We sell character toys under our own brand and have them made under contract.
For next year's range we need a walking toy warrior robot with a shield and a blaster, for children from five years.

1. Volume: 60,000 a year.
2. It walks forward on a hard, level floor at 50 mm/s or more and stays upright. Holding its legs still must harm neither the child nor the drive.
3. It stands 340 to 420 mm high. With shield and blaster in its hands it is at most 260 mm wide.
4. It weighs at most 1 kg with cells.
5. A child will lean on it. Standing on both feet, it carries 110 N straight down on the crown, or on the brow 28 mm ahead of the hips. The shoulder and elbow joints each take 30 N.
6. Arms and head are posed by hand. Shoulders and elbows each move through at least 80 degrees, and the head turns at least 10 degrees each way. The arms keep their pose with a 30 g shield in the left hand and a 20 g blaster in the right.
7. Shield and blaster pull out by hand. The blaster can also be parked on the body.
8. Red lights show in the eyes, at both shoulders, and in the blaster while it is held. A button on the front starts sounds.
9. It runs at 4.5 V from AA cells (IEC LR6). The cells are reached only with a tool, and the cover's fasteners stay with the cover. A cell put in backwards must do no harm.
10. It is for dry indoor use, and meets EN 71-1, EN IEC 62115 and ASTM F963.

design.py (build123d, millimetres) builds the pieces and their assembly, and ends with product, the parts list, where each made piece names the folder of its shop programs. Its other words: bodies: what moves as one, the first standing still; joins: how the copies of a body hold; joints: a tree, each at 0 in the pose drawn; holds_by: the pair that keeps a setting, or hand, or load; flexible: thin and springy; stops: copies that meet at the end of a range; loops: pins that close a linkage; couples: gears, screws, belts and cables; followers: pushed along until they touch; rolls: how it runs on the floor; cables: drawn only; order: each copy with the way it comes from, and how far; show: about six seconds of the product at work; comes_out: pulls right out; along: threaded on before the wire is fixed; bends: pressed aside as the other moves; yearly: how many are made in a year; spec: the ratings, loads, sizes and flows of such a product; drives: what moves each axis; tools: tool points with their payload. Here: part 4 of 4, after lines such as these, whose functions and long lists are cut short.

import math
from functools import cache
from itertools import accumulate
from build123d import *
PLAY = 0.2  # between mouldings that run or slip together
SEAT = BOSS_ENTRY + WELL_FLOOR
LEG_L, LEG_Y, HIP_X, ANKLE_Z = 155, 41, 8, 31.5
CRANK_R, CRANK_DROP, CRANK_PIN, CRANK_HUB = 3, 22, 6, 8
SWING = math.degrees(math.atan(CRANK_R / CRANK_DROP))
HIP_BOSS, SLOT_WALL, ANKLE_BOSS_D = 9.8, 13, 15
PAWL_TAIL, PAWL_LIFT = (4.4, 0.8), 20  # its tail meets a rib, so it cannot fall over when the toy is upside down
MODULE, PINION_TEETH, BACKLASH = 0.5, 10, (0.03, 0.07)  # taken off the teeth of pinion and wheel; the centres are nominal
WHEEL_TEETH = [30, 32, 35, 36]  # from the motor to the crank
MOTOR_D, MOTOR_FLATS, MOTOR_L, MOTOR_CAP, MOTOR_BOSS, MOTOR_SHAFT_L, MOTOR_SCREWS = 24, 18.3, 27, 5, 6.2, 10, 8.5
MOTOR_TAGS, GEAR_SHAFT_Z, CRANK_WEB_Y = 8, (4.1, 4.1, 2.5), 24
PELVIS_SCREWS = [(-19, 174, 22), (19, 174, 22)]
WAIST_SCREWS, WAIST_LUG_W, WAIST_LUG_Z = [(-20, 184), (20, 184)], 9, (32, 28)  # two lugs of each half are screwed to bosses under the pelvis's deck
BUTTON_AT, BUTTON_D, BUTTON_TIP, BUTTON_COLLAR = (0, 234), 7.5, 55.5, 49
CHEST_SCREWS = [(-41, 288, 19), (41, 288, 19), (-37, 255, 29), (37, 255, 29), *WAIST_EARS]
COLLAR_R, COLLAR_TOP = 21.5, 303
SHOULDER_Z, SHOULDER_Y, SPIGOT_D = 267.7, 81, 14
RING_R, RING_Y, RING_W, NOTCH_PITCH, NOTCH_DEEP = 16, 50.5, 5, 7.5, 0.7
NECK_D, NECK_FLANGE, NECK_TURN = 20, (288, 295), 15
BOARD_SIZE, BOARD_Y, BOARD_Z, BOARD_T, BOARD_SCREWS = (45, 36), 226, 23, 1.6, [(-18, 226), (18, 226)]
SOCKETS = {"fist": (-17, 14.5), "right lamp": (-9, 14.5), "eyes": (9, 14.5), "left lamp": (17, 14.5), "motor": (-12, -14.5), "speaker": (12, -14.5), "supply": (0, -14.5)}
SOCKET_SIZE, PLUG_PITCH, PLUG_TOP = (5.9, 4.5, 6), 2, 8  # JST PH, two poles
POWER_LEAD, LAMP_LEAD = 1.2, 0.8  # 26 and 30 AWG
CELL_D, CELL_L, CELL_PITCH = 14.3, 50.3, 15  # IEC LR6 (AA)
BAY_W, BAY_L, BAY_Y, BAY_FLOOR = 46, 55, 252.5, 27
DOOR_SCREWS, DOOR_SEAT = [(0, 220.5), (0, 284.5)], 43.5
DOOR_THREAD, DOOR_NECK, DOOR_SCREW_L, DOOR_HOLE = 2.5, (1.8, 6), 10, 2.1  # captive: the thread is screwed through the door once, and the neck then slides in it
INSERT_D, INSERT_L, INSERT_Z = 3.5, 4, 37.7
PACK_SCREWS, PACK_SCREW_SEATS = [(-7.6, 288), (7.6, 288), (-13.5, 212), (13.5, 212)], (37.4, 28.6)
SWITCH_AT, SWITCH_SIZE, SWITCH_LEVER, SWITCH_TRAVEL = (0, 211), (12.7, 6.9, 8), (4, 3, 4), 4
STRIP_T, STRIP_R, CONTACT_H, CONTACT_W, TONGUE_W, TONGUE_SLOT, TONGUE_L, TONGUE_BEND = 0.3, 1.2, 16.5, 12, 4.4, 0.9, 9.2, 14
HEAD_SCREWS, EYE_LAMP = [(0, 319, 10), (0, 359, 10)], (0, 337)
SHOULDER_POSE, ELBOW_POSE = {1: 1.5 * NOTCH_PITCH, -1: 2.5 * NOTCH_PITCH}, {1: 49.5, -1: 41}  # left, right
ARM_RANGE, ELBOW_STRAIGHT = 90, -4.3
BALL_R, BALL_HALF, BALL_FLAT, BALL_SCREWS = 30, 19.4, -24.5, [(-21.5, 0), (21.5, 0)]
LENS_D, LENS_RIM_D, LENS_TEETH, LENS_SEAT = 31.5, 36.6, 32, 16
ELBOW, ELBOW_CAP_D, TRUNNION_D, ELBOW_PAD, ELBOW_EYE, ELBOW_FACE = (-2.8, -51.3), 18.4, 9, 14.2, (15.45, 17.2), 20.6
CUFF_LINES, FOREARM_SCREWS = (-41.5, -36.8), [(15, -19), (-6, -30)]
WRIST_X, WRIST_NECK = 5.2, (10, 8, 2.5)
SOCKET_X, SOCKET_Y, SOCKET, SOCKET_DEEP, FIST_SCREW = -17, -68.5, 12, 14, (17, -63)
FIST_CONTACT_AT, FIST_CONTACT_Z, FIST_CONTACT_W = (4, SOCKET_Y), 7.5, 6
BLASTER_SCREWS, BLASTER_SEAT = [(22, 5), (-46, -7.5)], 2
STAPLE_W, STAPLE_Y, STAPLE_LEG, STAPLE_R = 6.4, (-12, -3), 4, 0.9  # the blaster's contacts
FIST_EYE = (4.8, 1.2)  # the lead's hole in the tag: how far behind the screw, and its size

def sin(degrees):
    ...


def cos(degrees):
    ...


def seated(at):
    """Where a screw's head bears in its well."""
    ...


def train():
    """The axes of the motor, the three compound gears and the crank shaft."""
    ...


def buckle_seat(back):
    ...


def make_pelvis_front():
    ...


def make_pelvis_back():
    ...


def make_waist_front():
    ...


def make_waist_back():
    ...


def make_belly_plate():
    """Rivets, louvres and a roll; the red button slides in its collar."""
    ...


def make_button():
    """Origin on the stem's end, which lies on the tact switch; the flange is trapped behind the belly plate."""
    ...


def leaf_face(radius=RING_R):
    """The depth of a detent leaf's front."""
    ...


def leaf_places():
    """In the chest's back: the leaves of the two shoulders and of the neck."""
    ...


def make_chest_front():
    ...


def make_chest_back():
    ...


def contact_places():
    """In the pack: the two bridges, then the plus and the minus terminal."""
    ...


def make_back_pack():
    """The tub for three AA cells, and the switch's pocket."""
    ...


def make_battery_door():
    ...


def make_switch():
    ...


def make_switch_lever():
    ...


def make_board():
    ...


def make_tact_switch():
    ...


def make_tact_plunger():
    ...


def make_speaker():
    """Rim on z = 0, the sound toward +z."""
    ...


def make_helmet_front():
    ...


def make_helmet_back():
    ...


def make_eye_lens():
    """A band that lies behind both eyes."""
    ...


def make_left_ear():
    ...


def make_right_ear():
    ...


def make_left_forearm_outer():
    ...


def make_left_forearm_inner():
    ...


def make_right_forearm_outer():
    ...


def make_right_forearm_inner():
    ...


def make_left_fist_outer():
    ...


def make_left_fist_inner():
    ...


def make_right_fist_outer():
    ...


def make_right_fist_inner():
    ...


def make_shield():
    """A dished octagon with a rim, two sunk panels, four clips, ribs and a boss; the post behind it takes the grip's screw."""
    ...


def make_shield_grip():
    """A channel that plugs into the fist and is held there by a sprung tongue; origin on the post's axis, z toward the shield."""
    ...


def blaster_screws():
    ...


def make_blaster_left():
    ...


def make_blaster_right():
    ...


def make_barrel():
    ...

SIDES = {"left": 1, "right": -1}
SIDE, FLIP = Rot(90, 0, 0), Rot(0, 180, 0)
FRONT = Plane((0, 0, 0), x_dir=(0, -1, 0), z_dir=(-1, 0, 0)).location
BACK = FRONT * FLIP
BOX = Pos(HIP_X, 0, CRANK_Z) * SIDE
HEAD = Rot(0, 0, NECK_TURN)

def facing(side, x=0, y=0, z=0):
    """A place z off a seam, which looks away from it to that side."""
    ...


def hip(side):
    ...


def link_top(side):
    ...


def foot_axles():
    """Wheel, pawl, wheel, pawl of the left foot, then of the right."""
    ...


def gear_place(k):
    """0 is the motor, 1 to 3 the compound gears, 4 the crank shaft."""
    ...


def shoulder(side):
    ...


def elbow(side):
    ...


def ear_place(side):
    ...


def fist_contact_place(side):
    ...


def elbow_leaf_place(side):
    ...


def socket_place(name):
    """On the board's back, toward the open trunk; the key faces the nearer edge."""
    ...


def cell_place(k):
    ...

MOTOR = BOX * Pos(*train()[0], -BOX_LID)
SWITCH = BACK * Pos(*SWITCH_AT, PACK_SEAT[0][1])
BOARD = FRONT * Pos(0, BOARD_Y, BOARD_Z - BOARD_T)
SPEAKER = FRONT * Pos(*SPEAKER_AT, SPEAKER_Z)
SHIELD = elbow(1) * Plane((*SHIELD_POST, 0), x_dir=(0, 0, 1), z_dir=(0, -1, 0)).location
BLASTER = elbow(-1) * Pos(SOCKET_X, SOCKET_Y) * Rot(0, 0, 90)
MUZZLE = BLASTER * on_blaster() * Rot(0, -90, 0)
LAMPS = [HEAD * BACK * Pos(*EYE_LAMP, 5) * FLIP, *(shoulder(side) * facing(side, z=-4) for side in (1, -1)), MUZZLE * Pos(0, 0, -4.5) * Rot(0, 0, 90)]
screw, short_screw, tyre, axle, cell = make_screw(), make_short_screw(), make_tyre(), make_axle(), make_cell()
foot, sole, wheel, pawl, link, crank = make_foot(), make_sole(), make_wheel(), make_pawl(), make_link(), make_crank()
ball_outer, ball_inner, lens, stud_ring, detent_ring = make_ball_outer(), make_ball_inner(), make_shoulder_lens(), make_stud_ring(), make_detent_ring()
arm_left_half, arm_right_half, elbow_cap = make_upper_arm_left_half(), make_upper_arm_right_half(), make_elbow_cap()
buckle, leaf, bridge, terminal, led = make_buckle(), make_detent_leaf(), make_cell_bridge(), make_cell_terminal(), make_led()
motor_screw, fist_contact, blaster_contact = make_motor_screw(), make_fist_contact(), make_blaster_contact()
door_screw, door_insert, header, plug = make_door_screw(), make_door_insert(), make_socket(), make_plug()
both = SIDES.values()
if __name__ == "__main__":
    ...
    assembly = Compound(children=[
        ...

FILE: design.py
        *[place * pawl for place in foot_axles()[1::2]],  # Pawl
        FRONT * make_pelvis_front(),  # Pelvis front-1
        BACK * make_pelvis_back(),  # Pelvis back-1
        *[BACK * Pos(*seated(at)) * screw for at in PELVIS_SCREWS],  # Pelvis screw
        *[half * Pos(0, 0, buckle_seat(back)) * buckle for back, half in enumerate((FRONT, BACK))],  # Buckle
        FRONT * make_waist_front(),  # Waist front-1
        BACK * make_waist_back(),  # Waist back-1
        *[half * Pos(*at, z - SEAT) * FLIP * screw for half, z in zip((FRONT, BACK), WAIST_LUG_Z) for at in WAIST_SCREWS],  # Waist screw
        FRONT * make_belly_plate(),  # Belly plate-1
        FRONT * Pos(*BUTTON_AT, BOARD_Z + 5) * make_button(),  # Button-1
        BOARD * make_board(),  # Board-1
        *[BOARD * Pos(x, y - BOARD_Y) * FLIP * screw for x, y in BOARD_SCREWS],  # Board screw
        *[socket_place(name) * header for name in SOCKETS],  # Socket
        *[socket_place(name) * plug for name in SOCKETS],  # Plug
        FRONT * Pos(*BUTTON_AT, BOARD_Z) * make_tact_switch(),  # Tact switch-1
        FRONT * Pos(*BUTTON_AT, BOARD_Z) * make_tact_plunger(),  # Tact plunger-1
        FRONT * make_chest_front(),  # Chest front-1
        BACK * make_chest_back(),  # Chest back-1
        *[BACK * Pos(*seated(at)) * screw for at in CHEST_SCREWS],  # Chest screw
        SPEAKER * make_speaker(),  # Speaker-1
        *[BACK * place * Pos(0, 0, leaf_face()) * leaf for place in leaf_places()],  # Detent leaf

        *[elbow_leaf_place(side) * leaf for side in both],  # Detent leaf
        BACK * make_back_pack(),  # Back pack-1
        *[BACK * Pos(*at, PACK_SCREW_SEATS[k // 2]) * FLIP * screw for k, at in enumerate(PACK_SCREWS)],  # Pack screw
        BACK * make_battery_door(),  # Battery door-1
        *[BACK * Pos(*at, DOOR_SEAT) * door_screw for at in DOOR_SCREWS],  # Door screw
        *[BACK * Pos(*at, INSERT_Z) * door_insert for at in DOOR_SCREWS],  # Door insert
        *[BACK * place * bridge for place in contact_places()[:2]],  # Cell bridge
        *[BACK * place * terminal for place in contact_places()[2:]],  # Cell terminal
        *[cell_place(k) * cell for k in (-1, 0, 1)],  # Cell
        SWITCH * make_switch(),  # Switch-1
        SWITCH * make_switch_lever(),  # Switch lever-1
        HEAD * FRONT * make_helmet_front(),  # Helmet front-1
        HEAD * BACK * make_helmet_back(),  # Helmet back-1
        *[HEAD * BACK * Pos(*seated(at)) * screw for at in HEAD_SCREWS],  # Helmet screw
        HEAD * FRONT * make_eye_lens(),  # Eye lens-1
        ear_place(1) * make_left_ear(),  # Left ear-1
        ear_place(-1) * make_right_ear(),  # Right ear-1
        *[place * led for place in LAMPS],  # LED
        *[shoulder(side) * facing(side) * ball_outer for side in both],  # Ball outer
        *[shoulder(side) * facing(-side) * ball_inner for side in both],  # Ball inner
        *[shoulder(side) * facing(-side, *at, SEAT) * screw for side in both for at in BALL_SCREWS],  # Ball screw
        *[shoulder(side) * facing(side, z=LENS_SEAT) * lens for side in both],  # Shoulder lens
        *[shoulder(side) * stud_ring for side in both],  # Stud ring
        *[shoulder(side) * facing(side, z=RING_Y - SHOULDER_Y) * detent_ring for side in both],  # Detent ring
        *[shoulder(side) * arm_left_half for side in both],  # Upper arm left half
        *[shoulder(side) * FLIP * arm_right_half for side in both],  # Upper arm right half
        *[shoulder(side) * facing(-1, *ELBOW, SEAT) * screw for side in both],  # Elbow screw
        *[shoulder(side) * facing(half, *ELBOW, ELBOW_EYE[1]) * elbow_cap for side in both for half in both],  # Elbow cap
        elbow(1) * make_left_forearm_outer(),  # Left forearm outer-1
        elbow(1) * FLIP * make_left_forearm_inner(),  # Left forearm inner-1
        elbow(-1) * FLIP * make_right_forearm_outer(),  # Right forearm outer-1
        elbow(-1) * make_right_forearm_inner(),  # Right forearm inner-1
        *[elbow(side) * facing(-side, *at, SEAT) * screw for side in both for at in FOREARM_SCREWS],  # Forearm screw
        elbow(1) * make_left_fist_outer(),  # Left fist outer-1
        elbow(1) * FLIP * make_left_fist_inner(),  # Left fist inner-1
        elbow(-1) * FLIP * make_right_fist_outer(),  # Right fist outer-1
        elbow(-1) * make_right_fist_inner(),  # Right fist inner-1
        *[elbow(side) * facing(-side, *FIST_SCREW, SEAT) * screw for side in both],  # Fist screw
        *[fist_contact_place(half) * fist_contact for half in both],  # Fist contact
        *[fist_contact_place(half) * Pos(0, 0, STRIP_T) * short_screw for half in both],  # Contact screw
        SHIELD * make_shield(),  # Shield-1
        SHIELD * make_shield_grip(),  # Shield grip-1
        SHIELD * Pos(0, 0, -SEAT) * FLIP * screw,  # Shield screw-1
        BLASTER * make_blaster_left(),  # Blaster left-1
        BLASTER * FLIP * make_blaster_right(),  # Blaster right-1
        *[BLASTER * Pos(*at, BLASTER_SEAT + SEAT) * screw for at in blaster_screws()],  # Blaster screw
        MUZZLE * Pos(0, 0, -2) * make_barrel(),  # Barrel-1
        *[BLASTER * facing(half, 0, sum(STAPLE_Y) / 2, (SOCKET - PLAY) / 2) * Rot(180, 0, 90) * blaster_contact for half in both],  # Blaster contact
    ])


# ---- The product

TEAL, GOLD, BLACK, WHITE, RED = "#35596b plastic", "#c8912a plastic", "#1b1b1d plastic", "#efece2 plastic", "#b3161f plastic"
SILVER, RED_CLEAR = "#bfc2c6 paint", "#96000c clear"
POM, WIRE, HEADED = "acetal (POM)", "steel C45", "bolt steel 23MnB4"
LEFT_RIGHT = list(enumerate(SIDES.items(), 1))
UP, DOWN, AHEAD, BEHIND, LEFT, RIGHT = [0, 0, 1], [0, 0, -1], [-1, 0, 0], [1, 0, 0], [0, -1, 0], [0, 1, 0]


def made(material, finish, *names):
    return {name: {"folder": name.lower().replace(" ", "_"), "material": material, "finish": finish} for name in names}


def copies(name, count, batch=1):
    """The names of that batch of copies."""
    return [f"{name}-{k + 1}" for k in range((batch - 1) * count, batch * count)]


def point(place, x=0, y=0, z=0):
    return [round(v, 3) for v in (place * Pos(x, y, z)).position]


def heading(place, x=0, y=0, z=0):
    return [round(v, 4) for v in ((place * Pos(x, y, z)).position - place.position).normalized()]


def hinge(name, on, moves, place, axis=LEFT, **more):
    return {"name": name, "type": "hinge", "on": on, "moves": moves, "at": point(place), "axis": axis, **more}


def put(names, way=None, travel=40):
    step = {"put": [names] if isinstance(names, str) else names}
    return {**step, "from": way, "travel": travel} if way else step


def group(name, *steps):
    return {"group": name, "steps": list(steps)}


def lead(d, pole, *stations):
    """A wire through stations (body, point), which runs on from each toward the next."""
    spots = [Vector(at) for _, at in stations]
    ways = [(b - a).normalized() for a, b in zip(spots, spots[1:])]
    ways = [(a + b).normalized() for a, b in zip([ways[0], *ways], [*ways, ways[-1]])]
    return {"d": d, "finish": "red plastic" if pole > 0 else "black plastic",
            "through": [[body_name, list(at), [round(v, 3) for v in way]] for (body_name, at), way in zip(stations, ways)]}


def on(body_name, place, *spots):
    return [(body_name, point(place, *at)) for at in spots]


def plug_end(name, pole):
    """A lead's first two stations, at its plug; pin 1 is plus."""
    return on("trunk", socket_place(name), *((-pole * PLUG_PITCH / 2, 0, PLUG_TOP + z) for z in (-0.5, 3)))


def in_trunk(*spots):
    return on("trunk", Pos(), *spots)


def leads(pole):
    """The plus or the minus leads; those of a pair run side by side."""
    e, tag, (motor_x, motor_y) = 0.55 * pole, CELL_PITCH + CONTACT_W / 2 - 1.5, train()[0]
    terminal = on("trunk", BACK, *((pole * tag, BAY_Y + pole * (BAY_L / 2 - 0.15), BAY_FLOOR - z) for z in (4.8, 9)))
    supply, switch_tag = plug_end("supply", pole)[::-1], [on("trunk", SWITCH, (x, 0, -3.1), (x, 1.5, -7.5)) for x in (0, -4.7)]
    slack = in_trunk((14 + 2 * e, -26, 214), (9, -31 - 2 * e, 203), (1, -27, 199 - 2 * e), (-3 - 2 * e, -21, 207), (-3 - 2 * e, -10, 214))  # to plug in while the back lies beside the front
    if pole > 0:
        power = [[*terminal, *in_trunk((13, 17, 268), (13, 8, 235), (16, 1, 218)), *switch_tag[0][::-1]], [*switch_tag[1], *in_trunk((19, -14, 216)), *slack, *supply]]
    else:
        power = [[*terminal, *slack, *supply]]
    power.append([*plug_end("motor", pole), *in_trunk((-7.5 - 2 * e, 19, 215 + 2 * e), (-6 - 2 * e, 28, 216 + 2 * e), (HIP_X + motor_x - pole * MOTOR_TAGS, 32, 216 - 4 * e)),
                  *on("trunk", MOTOR, (-pole * MOTOR_TAGS, 7, -MOTOR_L - 1.6), (-pole * MOTOR_TAGS, 1, -MOTOR_L - 1.6))])
    lamps = [[*plug_end("speaker", pole), *in_trunk((-8, -16 + 2 * e, 222), (-10, -24 + 2 * e, 246), (-17, -26 + 2 * e, 260)), *on("trunk", SPEAKER, (-3 * e, -9, -9), (-3 * e, -9, -3.7))],
             [*plug_end("eyes", pole), *in_trunk((-6, -7 + 2 * e, 248), (0, e, 272)),
              *on("head", HEAD, (0, e, 288), (0, e, 303), (6, 7 + e, 319), (8.5, e, 329), (8.5, 2 * e, EYE_LAMP[1]))]]
    for name, side in SIDES.items():
        lamps.append([*plug_end(f"{name} lamp", pole), *in_trunk((-6 + e, -4 - side * 16, 248), (e, -side * 30, 266.5)),
                      *on(f"{name} upper arm", shoulder(side), (e, 1, -side * 36), (e, 1, -side * 20), (2.2 * e, 0, -side * 7.9))])
    lamps.append([*plug_end("fist", pole), *in_trunk((-6 + e, 21, 247), (e, 32, 263)),
                  *on("right upper arm", shoulder(-1), (e, -2, 35), (e, -2.3, 22), (e, -4.5, 13), (e, -13, 3), (e - 2, -26, 0), (e - 7, -42, -4), (e - 9.5, -52, -5.3)),
                  *on("right forearm", elbow(-1), (e - 3, -9, -5.3), (e + 2, -20, -5.3), (WRIST_X + e, -45, e), (FIST_CONTACT_AT[0] + FIST_EYE[0], -58, 3 * pole),
                      (FIST_CONTACT_AT[0] + FIST_EYE[0], SOCKET_Y + 1, pole * (FIST_CONTACT_Z - STRIP_T)))])
    lamps.append([*on("blaster", BLASTER, (0, STAPLE_Y[1] - 1, pole * (SOCKET / 2 - STAPLE_LEG + 0.2)), (0, 6, 2 * pole), (-1, 22, 1.25 * pole)),
                  *on("blaster", LAMPS[3], (-1.25 * pole, 0, -9), (-1.25 * pole, 0, -3.9))])
    return [lead(POWER_LEAD, pole, *way) for way in power] + [lead(LAMP_LEAD, pole, *way) for way in lamps]


def limb_bodies(n, name, side):
    hand, wheels = name.title(), (2 * n - 1, 2 * n)
    in_fist = ["Shield-1", "Shield grip-1", "Shield screw-1"] if side > 0 else copies("Fist contact", 2) + copies("Contact screw", 2)
    return {
        f"{name} leg": [f"{hand} leg outer-1", f"{hand} leg inner-1", f"Knee cap-{n}", f"Knee plate-{n}", f"Ankle pin-{n}", *copies("Leg screw", 4, n), *["Holster-1"] * (side < 0)],
        f"{name} link": [f"Link-{n}", f"Link pin-{n}"],
        f"{name} foot": [f"Foot-{n}", f"Sole-{n}", *copies("Sole screw", 4, n), *copies("Axle", 4, n)],
        **{f"wheel {k}": [f"Wheel-{k}", *copies("Tyre", 2, k)] for k in wheels},
        **{f"pawl {k}": [f"Pawl-{k}"] for k in wheels},
        f"{name} upper arm": [*(f"{kind}-{n}" for kind in ("Ball outer", "Ball inner", "Shoulder lens", "Stud ring", "Detent ring", "Upper arm left half", "Upper arm right half", "Elbow screw")),
                              f"LED-{n + 1}", *copies("Ball screw", 2, n)],
        f"{name} forearm": [*(f"{hand} {kind} {half}-1" for kind in ("forearm", "fist") for half in ("outer", "inner")), *copies("Forearm screw", 2, n), *copies("Elbow cap", 2, n),
                            f"Fist screw-{n}", f"Detent leaf-{n + 3}", *in_fist]}


def limb_joints(n, name, side):
    swing = math.degrees(math.asin(CRANK_R / CRANK_DROP))
    stride = [-swing - side * SWING, swing - side * SWING]
    joints = [hinge(f"{name} hip", "trunk", f"{name} leg", hip(side), range=stride),
              hinge(f"{name} link", "trunk", f"{name} link", link_top(side), range=stride),
              hinge(f"{name} ankle", f"{name} leg", f"{name} foot", hip(side) * Pos(0, -LEG_L), RIGHT, range=stride),
              hinge(f"{name} shoulder", "trunk", f"{name} upper arm", shoulder(side), RIGHT, range=[-SHOULDER_POSE[side], ARM_RANGE - SHOULDER_POSE[side]],
                    holds_by=[f"Detent leaf-{n}", f"Detent ring-{n}"]),
              hinge(f"{name} elbow", f"{name} upper arm", f"{name} forearm", elbow(side), RIGHT, range=[ELBOW_STRAIGHT - ELBOW_POSE[side], ARM_RANGE - ELBOW_POSE[side]],
                    # The elbow goes straight only with the arm raised. Let down, fist or shield lie against the leg, whose first step clicks the arm clear with 2 N.
                    after={f"{name} shoulder": 45}, holds_by=[f"Detent leaf-{n + 3}", f"Upper arm left half-{n}"])]
    if side > 0:  # the trunk rides on the left foot, and rises a little at each step
        for joint in joints[0:3:2]:
            joint.update(on=joint["moves"], moves=joint["on"], axis=[-v for v in joint["axis"]])
    for k in (2 * n - 1, 2 * n):
        joints += [hinge(f"wheel {k}", f"{name} foot", f"wheel {k}", foot_axles()[2 * k - 2]),
                   hinge(f"pawl {k}", f"{name} foot", f"pawl {k}", foot_axles()[2 * k - 1], range=[-PAWL_LIFT, 1])]
    return joints


def limb_joins(n, name, side):
    hand = name.title()
    return [[f"Crank-{n}", "Crank shaft-1", "press"], [f"Link pin-{n}", f"Link-{n}", "press"],
            *([tyre, f"Wheel-{k}", "press"] for k in (2 * n - 1, 2 * n) for tyre in copies("Tyre", 2, k)),
            [f"Knee cap-{n}", f"{hand} leg outer-1", "glue"], [f"Knee plate-{n}", f"{hand} leg outer-1", "glue"],
            [f"Shoulder lens-{n}", f"Ball outer-{n}", "glue"], [f"LED-{n + 1}", f"Ball inner-{n}", "glue"], [f"Detent ring-{n}", f"Ball inner-{n}", "glue"],
            *([cap, f"{hand} forearm {half}-1", "glue"] for cap, half in zip(copies("Elbow cap", 2, n), ("outer", "inner")[::side])),
            [f"{hand} ear-1", "Helmet back-1", "glue"]]


def leg_steps(n, name, side):
    hand, outside, inside = name.title(), [0, -side, 0], [0, side, 0]
    rollers = [step for k in (2 * n - 1, 2 * n) for step in (
        group(f"wheel {k}", put(f"Wheel-{k}"), put(f"Tyre-{2 * k - 1}", LEFT, 10), put(f"Tyre-{2 * k}", RIGHT, 10), put(f"Axle-{2 * k - 1}", LEFT, 45)), put(f"@wheel {k}", UP, 20),
        group(f"pawl {k}", put(f"Pawl-{k}"), put(f"Axle-{2 * k}", LEFT, 30)), put(f"@pawl {k}", UP, 20))]
    return group(f"{name} leg", put(f"Sole-{n}"), *rollers, put(f"Foot-{n}", UP, 30), put(copies("Sole screw", 4, n), DOWN, 20),
                 put(f"Link-{n}", heading(hip(side), y=1), 60), put([f"Link pin-{n}", f"Ankle pin-{n}"], outside, 70),
                 put(f"{hand} leg inner-1", inside, 60), put(f"{hand} leg outer-1", outside, 60), put(copies("Leg screw", 4, n), inside),
                 put([f"Knee cap-{n}", *["Holster-1"] * (side < 0)], outside, 25), put(f"Knee plate-{n}", heading(hip(side), x=-1), 25))


def arm_steps(n, name, side):
    hand, outside, inside = name.title(), [0, -side, 0], [0, side, 0]
    halves = []
    for k, half in enumerate(("inner", "outer"), 1):
        way = [0, 3 - 2 * k, 0]
        contact = [put(f"Fist contact-{k}", way, 20), put(f"Contact screw-{k}", way, 20)] * (side < 0)
        halves.append(group(f"{name} fist {half}", put(f"{hand} fist {half}-1"), *contact))
    fist_steps = group(f"{name} fist", halves[0], put(f"@{name} fist inner"), halves[1], put(f"@{name} fist outer", outside), put(f"Fist screw-{n}", inside))
    ball = group(f"{name} ball", put(f"Ball inner-{n}"), put(f"LED-{n + 1}", outside, 20), put(f"Stud ring-{n}", outside, 20))
    upper = group(f"{name} upper arm", put(f"Upper arm left half-{n}"), put(f"Upper arm right half-{n}", RIGHT), put(f"Elbow screw-{n}", RIGHT))
    return group(f"{name} arm", put(f"{hand} forearm inner-1"), put(f"Detent leaf-{n + 3}", outside, 25), upper, put(f"@{name} upper arm", outside), fist_steps, put(f"@{name} fist", outside),
                 put(f"{hand} forearm outer-1", outside), put(copies("Forearm screw", 2, n), inside), put(f"Elbow cap-{2 * n - 1}", LEFT, 15), put(f"Elbow cap-{2 * n}", RIGHT, 15),
                 ball, put(f"@{name} ball", inside), put(f"Ball outer-{n}", outside), put(copies("Ball screw", 2, n), inside),
                 put(f"Shoulder lens-{n}", outside, 15), put(f"Detent ring-{n}", inside, 25))


def walk(start, end):
    """In the crank's first half turn the right foot grips and the left rolls on; in the second the left grips."""
    stride = 4 * LEG_L * sin(SWING)  # play and ratchets lose about a tenth of it
    return [{"move": {"crank": angle, "roll": round(stride * (angle // 360 + (1 - cos(min(angle % 360, 180))) / 2), 1)}, "seconds": round(60 / CRANK_SPEED, 2), "steady": True}
            for angle in range(start + 60, end + 1, 60)]


CRANK_SPEED = 322  # degrees a second
GEARS = ["motor", "first gear", "second gear", "third gear", "crank"]
GEAR_COPIES = ["Motor pinion-1", "First gear-1", "Second gear-1", "Third gear-1", "Output gear-1"]
MOTOR_NAME, SWITCH_NAME = "DC can motor 260, 3 to 4.5 V, 0.45 A, 6500 rpm at 3.8 V", "slide switch SPDT 1 A, 12.7 x 6.9, 4 mm travel, lever 4"
TACT_NAME = "push-button tact switch 6 x 6, 5 high, 1.6 N"
SCREW_USES = ["Gearbox", "Leg", "Sole", "Pelvis", "Waist", "Board", "Chest", "Pack", "Helmet", "Ball", "Elbow", "Forearm", "Fist", "Shield", "Blaster"]

product = {
    "name": "Thunder Warrior walking toy robot",
    "yearly": 60000,
    "pieces": {
        **made("ABS", TEAL, "Left leg outer", "Left leg inner", "Right leg outer", "Right leg inner", "Pelvis front", "Pelvis back", "Chest front", "Chest back",
               "Helmet front", "Helmet back", "Upper arm left half", "Upper arm right half", "Elbow cap", "Detent ring"),
        **made("ABS", GOLD, "Knee cap", "Knee plate", "Buckle", "Belly plate", "Left ear", "Right ear", "Left forearm outer", "Left forearm inner",
               "Right forearm outer", "Right forearm inner", "Blaster left", "Blaster right"),
        **made("ABS", SILVER, "Foot", "Ball outer", "Ball inner", "Left fist outer", "Left fist inner", "Right fist outer", "Right fist inner", "Shield", "Shield grip"),
        **made("PBT-GF30", BLACK, "Gearbox left", "Gearbox right"),  # the rods' sleeves carry a leaning child
        **made("ABS", BLACK, "Sole", "Holster", "Waist front", "Waist back", "Back pack", "Battery door"),
        **made("ABS", RED, "Button"),
        **made("PS", RED_CLEAR, "Eye lens", "Shoulder lens", "Stud ring", "Barrel"),
        **made(POM, WHITE, "First gear", "Second gear", "Third gear", "Output gear", "Clutch disc", "Crank", "Link", "Wheel", "Pawl"),
        **made("rubber NR", "black rubber", "Tyre"),
        **made(WIRE, "nickel", "Axle", "Gear shaft", "Ankle pin", "Link rod"),
        **made("spring steel", "nickel", "Hip rod"),
        **made(HEADED, "nickel", "Crank shaft", "Link pin"),
        **made("spring steel", "steel", "Clutch spring"),
        **made("FR4", "green", "Board"),
        **{name: {**piece, "flexible": True} for name, piece in {
            **made(POM, WHITE, "Detent leaf"), **made("spring steel", "nickel", "Cell bridge", "Cell terminal"),
            **made("phosphor bronze", "tin", "Fist contact", "Blaster contact")}.items()},
        **{f"{use} screw": {"bought": "TAPPING 2.6x8"} for use in SCREW_USES},
        "Door screw": {"bought": "captive pan-head screw M2.5 x 10, cross recess, 4 of thread on a neck of 1.8", "material": "steel", "finish": "nickel", "grams": 0.5,
                       "threads": [{"male": True, "d": DOOR_THREAD, "pitch": 0.45, "from": [0, 0, -DOOR_NECK[1]], "to": [0, 0, -DOOR_SCREW_L]}]},
        "Door insert": {"bought": "INSERT M2.5x4"},
        "Contact screw": {"bought": "TAPPING 2.6x6"},
        "Motor screw": {"bought": "ISO7045 M2x4"},  # set with thread lock
        "Motor": {"bought": MOTOR_NAME, "material": "steel", "finish": "zinc steel", "grams": 28,
                  "threads": [{"male": False, "d": 2, "pitch": 0.4, "from": [x, 0, 0], "to": [x, 0, -4]} for x in (-MOTOR_SCREWS, MOTOR_SCREWS)]},
        "Motor shaft": {"bought": MOTOR_NAME, "material": "steel", "finish": "steel", "grams": 0.3},
        "Motor pinion": {"bought": "brass pinion, module 0.5, 10 teeth, 6 over the tips, bore 2", "material": "brass", "finish": "brass", "grams": 0.5},
        "Motor capacitor": {"bought": "ceramic disc capacitor 100 nF 50 V", "material": "ceramic", "finish": "#c07a30 plastic", "grams": 0.2},
        "Switch": {"bought": SWITCH_NAME, "material": "steel", "finish": "zinc steel", "grams": 1.5},
        "Switch lever": {"bought": SWITCH_NAME, "material": "PA6", "finish": BLACK, "grams": 0.3},
        "Tact switch": {"bought": TACT_NAME, "material": "PA6", "finish": BLACK, "grams": 0.25},
        "Tact plunger": {"bought": TACT_NAME, "material": "PA6", "finish": BLACK, "grams": 0.05},
        "Speaker": {"bought": "mylar speaker 28 mm, 8 ohm, 0.5 W", "material": "steel", "finish": "zinc steel", "grams": 5.5},
        "LED": {"bought": "LED 5", "finish": RED_CLEAR},
        "Socket": {"bought": "JST PH board socket B2B-PH-K, 2 poles, 2 A", "material": "PA6", "finish": WHITE, "grams": 0.15},
        "Plug": {"bought": "JST PH keyed plug PHR-2 with two crimp contacts, 2 A", "material": "PA6", "finish": WHITE, "grams": 0.12},
        "Cell": {"bought": "CELL AA"}},
    "bodies": {
        "left foot": [],  # both feet roll in turn; this one stands first, and the rest of the robot rides on it
        "trunk": [*(f"{name}-1" for name in ("Gearbox left", "Gearbox right", "Motor", "Motor capacitor", "Hip rod", "Link rod", "Pelvis front", "Pelvis back", "Waist front", "Waist back",
                                             "Belly plate", "Board", "Tact switch", "Chest front", "Chest back", "Speaker", "Back pack", "Battery door", "Switch")),
                  *(copy for name, count in {"Gearbox screw": 4, "Motor screw": 2, "Gear shaft": 3, "Pelvis screw": 2, "Buckle": 2, "Board screw": 2, "Chest screw": 6, "Detent leaf": 3,
                                             "Waist screw": 4, "Socket": len(SOCKETS), "Plug": len(SOCKETS), "Pack screw": 4, "Door screw": 2, "Door insert": 2,
                                             "Cell bridge": 2, "Cell terminal": 2, "Cell": 3}.items() for copy in copies(name, count))],
        "motor": ["Motor shaft-1", "Motor pinion-1"],
        **{name: [copy] for name, copy in zip(GEARS[1:4], GEAR_COPIES[1:4])},
        "crank": ["Crank shaft-1", "Crank-1", "Crank-2", "Clutch disc-1", "Clutch spring-1", "Output gear-1"],
        "head": ["Helmet front-1", "Helmet back-1", "Eye lens-1", "Left ear-1", "Right ear-1", "LED-1", *copies("Helmet screw", 2)],
        "blaster": ["Blaster left-1", "Blaster right-1", "Barrel-1", "LED-4", *copies("Blaster screw", 2), *copies("Blaster contact", 2)],
        "switch": ["Switch lever-1"],
        "button": ["Button-1", "Tact plunger-1"],
        **{body_name: members for n, (name, side) in LEFT_RIGHT for body_name, members in limb_bodies(n, name, side).items()}},
    "joins": [
        ["Motor pinion-1", "Motor shaft-1", "press"], ["Motor capacitor-1", "Motor-1", "solder"], ["Clutch disc-1", "Crank shaft-1", "press"],
        ["Holster-1", "Right leg outer-1", "glue"], ["Buckle-1", "Pelvis front-1", "glue"], ["Buckle-2", "Pelvis back-1", "glue"],
        ["Belly plate-1", "Waist front-1", "glue"], ["Tact switch-1", "Board-1", "solder"], ["Speaker-1", "Chest front-1", "glue"],
        ["Eye lens-1", "Helmet front-1", "glue"], ["LED-1", "Helmet back-1", "glue"],
        *([contact, "Back pack-1", "press"] for contact in copies("Cell bridge", 2) + copies("Cell terminal", 2) + copies("Door insert", 2)),
        *([leaf, "Chest back-1", "press"] for leaf in copies("Detent leaf", 3)),
        *(join for k in range(1, len(SOCKETS) + 1) for join in ([f"Socket-{k}", "Board-1", "solder"], [f"Plug-{k}", f"Socket-{k}", "press"])),
        ["Blaster contact-1", "Blaster left-1", "press"], ["Blaster contact-2", "Blaster right-1", "press"],
        ["Shield grip-1", "Left fist outer-1", "snap"], ["Shield grip-1", "Left fist inner-1", "snap"],
        *(join for n, (name, side) in LEFT_RIGHT for join in limb_joins(n, name, side))],
    "joints": [
        *(hinge(name, "trunk", name, gear_place(k)) for k, name in reversed(list(enumerate(GEARS)))),
        *(joint for n, (name, side) in LEFT_RIGHT for joint in limb_joints(n, name, side)),
        hinge("neck", "trunk", "head", Pos(0, 0, COLLAR_TOP), UP, range=[-2 * NECK_TURN, 0], holds_by=["Detent leaf-3", "Helmet back-1"]),
        {"name": "blaster", "type": "slide", "on": "right forearm", "moves": "blaster", "at": point(BLASTER), "axis": heading(BLASTER, y=1), "range": [0, SOCKET_DEEP + 2],
         "comes_out": True, "holds_by": ["Fist contact-1", "Blaster contact-1"]},
        {"name": "switch", "type": "slide", "on": "trunk", "moves": "switch", "at": point(SWITCH, z=SWITCH_SIZE[2]), "axis": RIGHT, "range": [0, SWITCH_TRAVEL],
         "holds_by": ["Switch lever-1", "Switch-1"]},
        {"name": "button", "type": "slide", "on": "trunk", "moves": "button", "at": point(FRONT, *BUTTON_AT, BUTTON_COLLAR), "axis": BEHIND, "range": [0, 0.25], "holds_by": "hand"}],  # the tact switch's own spring brings it back
    "stops": [
        *({"joint": f"{name} shoulder", "at": at - SHOULDER_POSE[side], "between": [f"Detent ring-{n}", chest]}
          for n, (name, side) in LEFT_RIGHT for at, chest in ((0, "Chest back-1"), (ARM_RANGE, "Chest front-1"))),
        *({"joint": f"{name} elbow", "at": at - ELBOW_POSE[side], "between": [f"{name.title()} forearm {'outer' if side > 0 else 'inner'}-1", f"Upper arm left half-{n}"]}
          for n, (name, side) in LEFT_RIGHT for at in (ELBOW_STRAIGHT, ARM_RANGE)),
        {"joint": "blaster", "at": 0, "between": ["Blaster right-1", "Right fist outer-1"]},
        *({"joint": "neck", "at": at, "between": ["Helmet back-1", "Chest back-1"]} for at in (-2 * NECK_TURN, 0)),
        *({"joint": f"pawl {k}", "at": -PAWL_LIFT, "between": [f"Pawl-{k}", f"Sole-{(k + 1) // 2}"]} for k in range(1, 5))],
    "loops": [loop for n, (name, side) in LEFT_RIGHT for loop in (
        {"type": "slot", "between": [f"{name} leg", "crank"], "at": point(BOX, side * CRANK_R, 0, side * (LEG_Y - SLOT_WALL - 1.5)), "axis": LEFT, "along": heading(hip(side), y=1)},
        {"between": [f"{name} link", f"{name} foot"], "at": point(link_top(side), y=-LEG_L), "axis": LEFT})],
    "couples": [{"follows": GEARS[k], "drive": GEARS[k + 1], "ratio": -WHEEL_TEETH[k] / PINION_TEETH, "between": GEAR_COPIES[k:k + 2]} for k in (3, 2, 1, 0)],
    "followers": [{"joint": f"pawl {k}", "between": [f"Pawl-{k}", f"Wheel-{k}"], "toward": 1} for k in range(1, 5)],
    "bends": [["Detent leaf-1", "Detent ring-1"], ["Detent leaf-2", "Detent ring-2"], ["Detent leaf-3", "Helmet back-1"],
              ["Detent leaf-4", "Upper arm left half-1"], ["Detent leaf-5", "Upper arm left half-2"],
              *([f"Fist contact-{k}", other] for k, half in ((1, "left"), (2, "right")) for other in (f"Blaster contact-{k}", f"Blaster {half}-1"))],
    "rolls": {"along": AHEAD, "wheels": [[f"wheel {k}", *copies("Tyre", 2, k)] for k in range(1, 5)]},
    # 1.2 mN m and 6500 rpm at the 3.8 V that reach the motor, through 121:1 at 62 per cent; the clutch slips at the peak.
    "drives": [{"joint": "crank", "by": ["Motor-1", "Motor shaft-1"], "rated": 0.09, "peak": 0.15, "speed": CRANK_SPEED, "brake": False}],
    "tools": [{"on": f"{name.title()} fist outer-1", "at": point(elbow(side), SOCKET_X, SOCKET_Y), "payload_kg": 0.03 if side > 0 else 0.02} for name, side in SIDES.items()],
    # One rail: 4.5 V from three AA cells, 0.65 A walking and 0.85 A with the clutch slipping, through the slide switch (the stop), a 1.1 A resettable fuse and a Schottky diode.
    # Motor 0.45 A: straight from behind fuse and diode, socket "motor", 26 AWG. Speaker 8 ohm: the sound chip's first transistor, socket "speaker".
    # Four LEDs of 10 mA: its second transistor and a resistor each, sockets "eyes", "left lamp", "right lamp" and "fist" (on to the blaster by two contacts), 30 AWG.
    # Each pair ends in a keyed plug; the lamps' crimped leads are threaded through neck and arms first, and then clicked into their housings.
    # The red button's tact switch is on the board, at the chip's input. There is no brake, encoder or sensor.
    "cables": [*leads(1), *leads(-1)],
    "order": [
        # The front lies face down in a nest, and all that follows is laid into it from above.
        put("Chest front-1"), put("Speaker-1", BEHIND),
        group("belly", put("Waist front-1"), put("Button-1", AHEAD), put("Belly plate-1", AHEAD),
              group("board", put("Board-1"), put(["Tact switch-1", "Tact plunger-1"], AHEAD, 15), put(copies("Socket", len(SOCKETS)), BEHIND, 15)),
              put("@board", BEHIND), put(copies("Board screw", 2), BEHIND), put("Pelvis front-1", AHEAD, 60), put(copies("Waist screw", 2), BEHIND), put("Buckle-1", AHEAD, 15)),
        put("@belly", BEHIND, 70),
        group("walker", put("Gearbox right-1"), put(["Motor-1", "Motor shaft-1"], RIGHT), put(copies("Motor screw", 2), LEFT, 20), put("Motor pinion-1", LEFT, 15), put("Motor capacitor-1", RIGHT, 15),
              group("clutch", put("Crank shaft-1"), put("Clutch spring-1", LEFT), put("Output gear-1", LEFT), put("Clutch disc-1", LEFT)), put("@clutch", LEFT),
              put(copies("Gear shaft", 3), LEFT, 30), put(["First gear-1", "Third gear-1"], LEFT, 30), put("Second gear-1", LEFT, 30), put("Gearbox left-1", LEFT),
              put(copies("Gearbox screw", 4), RIGHT), put("Crank-1", LEFT, 20), put("Crank-2", RIGHT, 20), put(["Hip rod-1", "Link rod-1"], LEFT, 110),
              *(step for n, (name, side) in LEFT_RIGHT for step in (leg_steps(n, name, side), put(f"@{name} leg", [0, -side, 0], 60)))),
        put("@walker", BEHIND, 90),
        *(step for n, (name, side) in LEFT_RIGHT for step in (arm_steps(n, name, side), put(f"@{name} arm", BEHIND, 130))),
        group("head", put("Helmet back-1"), put("LED-1", heading(HEAD, x=-1), 20), group("face", put("Helmet front-1"), put("Eye lens-1", heading(HEAD, x=1))),
              put("@face", heading(HEAD, x=-1)), put(copies("Helmet screw", 2), heading(HEAD, x=1), 50),
              *(put(f"{name.title()} ear-1", heading(ear_place(side), z=1), 15) for name, side in SIDES.items())),
        put("@head", BEHIND, 60),
        group("pack", put("Back pack-1"), put(copies("Cell bridge", 2) + copies("Cell terminal", 2) + copies("Door insert", 2), BEHIND), put(["Switch-1", "Switch lever-1"], AHEAD, 20)),
        group("back", put("Chest back-1"), put(copies("Detent leaf", 3), AHEAD), put("Waist back-1", AHEAD, 70), put("@pack", BEHIND, 50), put(copies("Pack screw", 4), AHEAD, 50),
              put("Pelvis back-1", BEHIND, 70), put(copies("Waist screw", 2, 2), AHEAD, 50), put("Buckle-2", BEHIND, 15)),
        put(copies("Plug", len(SOCKETS)), BEHIND, 8),
        put("@back", BEHIND, 90), put(copies("Chest screw", 6) + copies("Pelvis screw", 2), BEHIND, 80),
        put(copies("Cell", 3), BEHIND), put("Battery door-1", BEHIND, 30), put(copies("Door screw", 2), BEHIND, 25),
        group("shield", put("Shield-1"), put("Shield grip-1", heading(SHIELD, z=-1), 25), put("Shield screw-1", heading(SHIELD, z=-1), 25)), put("@shield", heading(SHIELD, y=1), 25),
        group("blaster half", put("Blaster left-1"), put("Blaster contact-1", LEFT, 10)),
        group("blaster", put("Blaster right-1"), put("Blaster contact-2", RIGHT, 10), put(["Barrel-1", "LED-4"], LEFT, 20), put("@blaster half", LEFT, 25), put(copies("Blaster screw", 2), LEFT, 25)),
        put("@blaster", heading(BLASTER, y=1), 25)],
    "show": [
        {"move": {"switch": SWITCH_TRAVEL}, "seconds": 0.3},
        {"light": True, "seconds": 0.3},
        *walk(0, 720),
        {"move": {"neck": -2 * NECK_TURN, "right shoulder": 60, "right elbow": -30, "left elbow": 30}, "seconds": 1.2},
        {"move": {"neck": -NECK_TURN, "left shoulder": 45, "left elbow": -15, "button": 0.25}, "seconds": 0.9},
        *walk(720, 1080)],
    "spec": {"grams": 940, "volts": 4.5, "size": [None, None, 380],
             "loads": [{"on": "Helmet back-1", "newtons": 110, "way": DOWN, "at": [5, 0, 373]},  # a child leans on it
                       {"on": "Helmet front-1", "newtons": 110, "way": DOWN, "at": [-20, 0, 366]},  # or on its brow
                       *({"joint": f"left {name}", "newtons": 30} for name in ("shoulder", "elbow"))]},
}
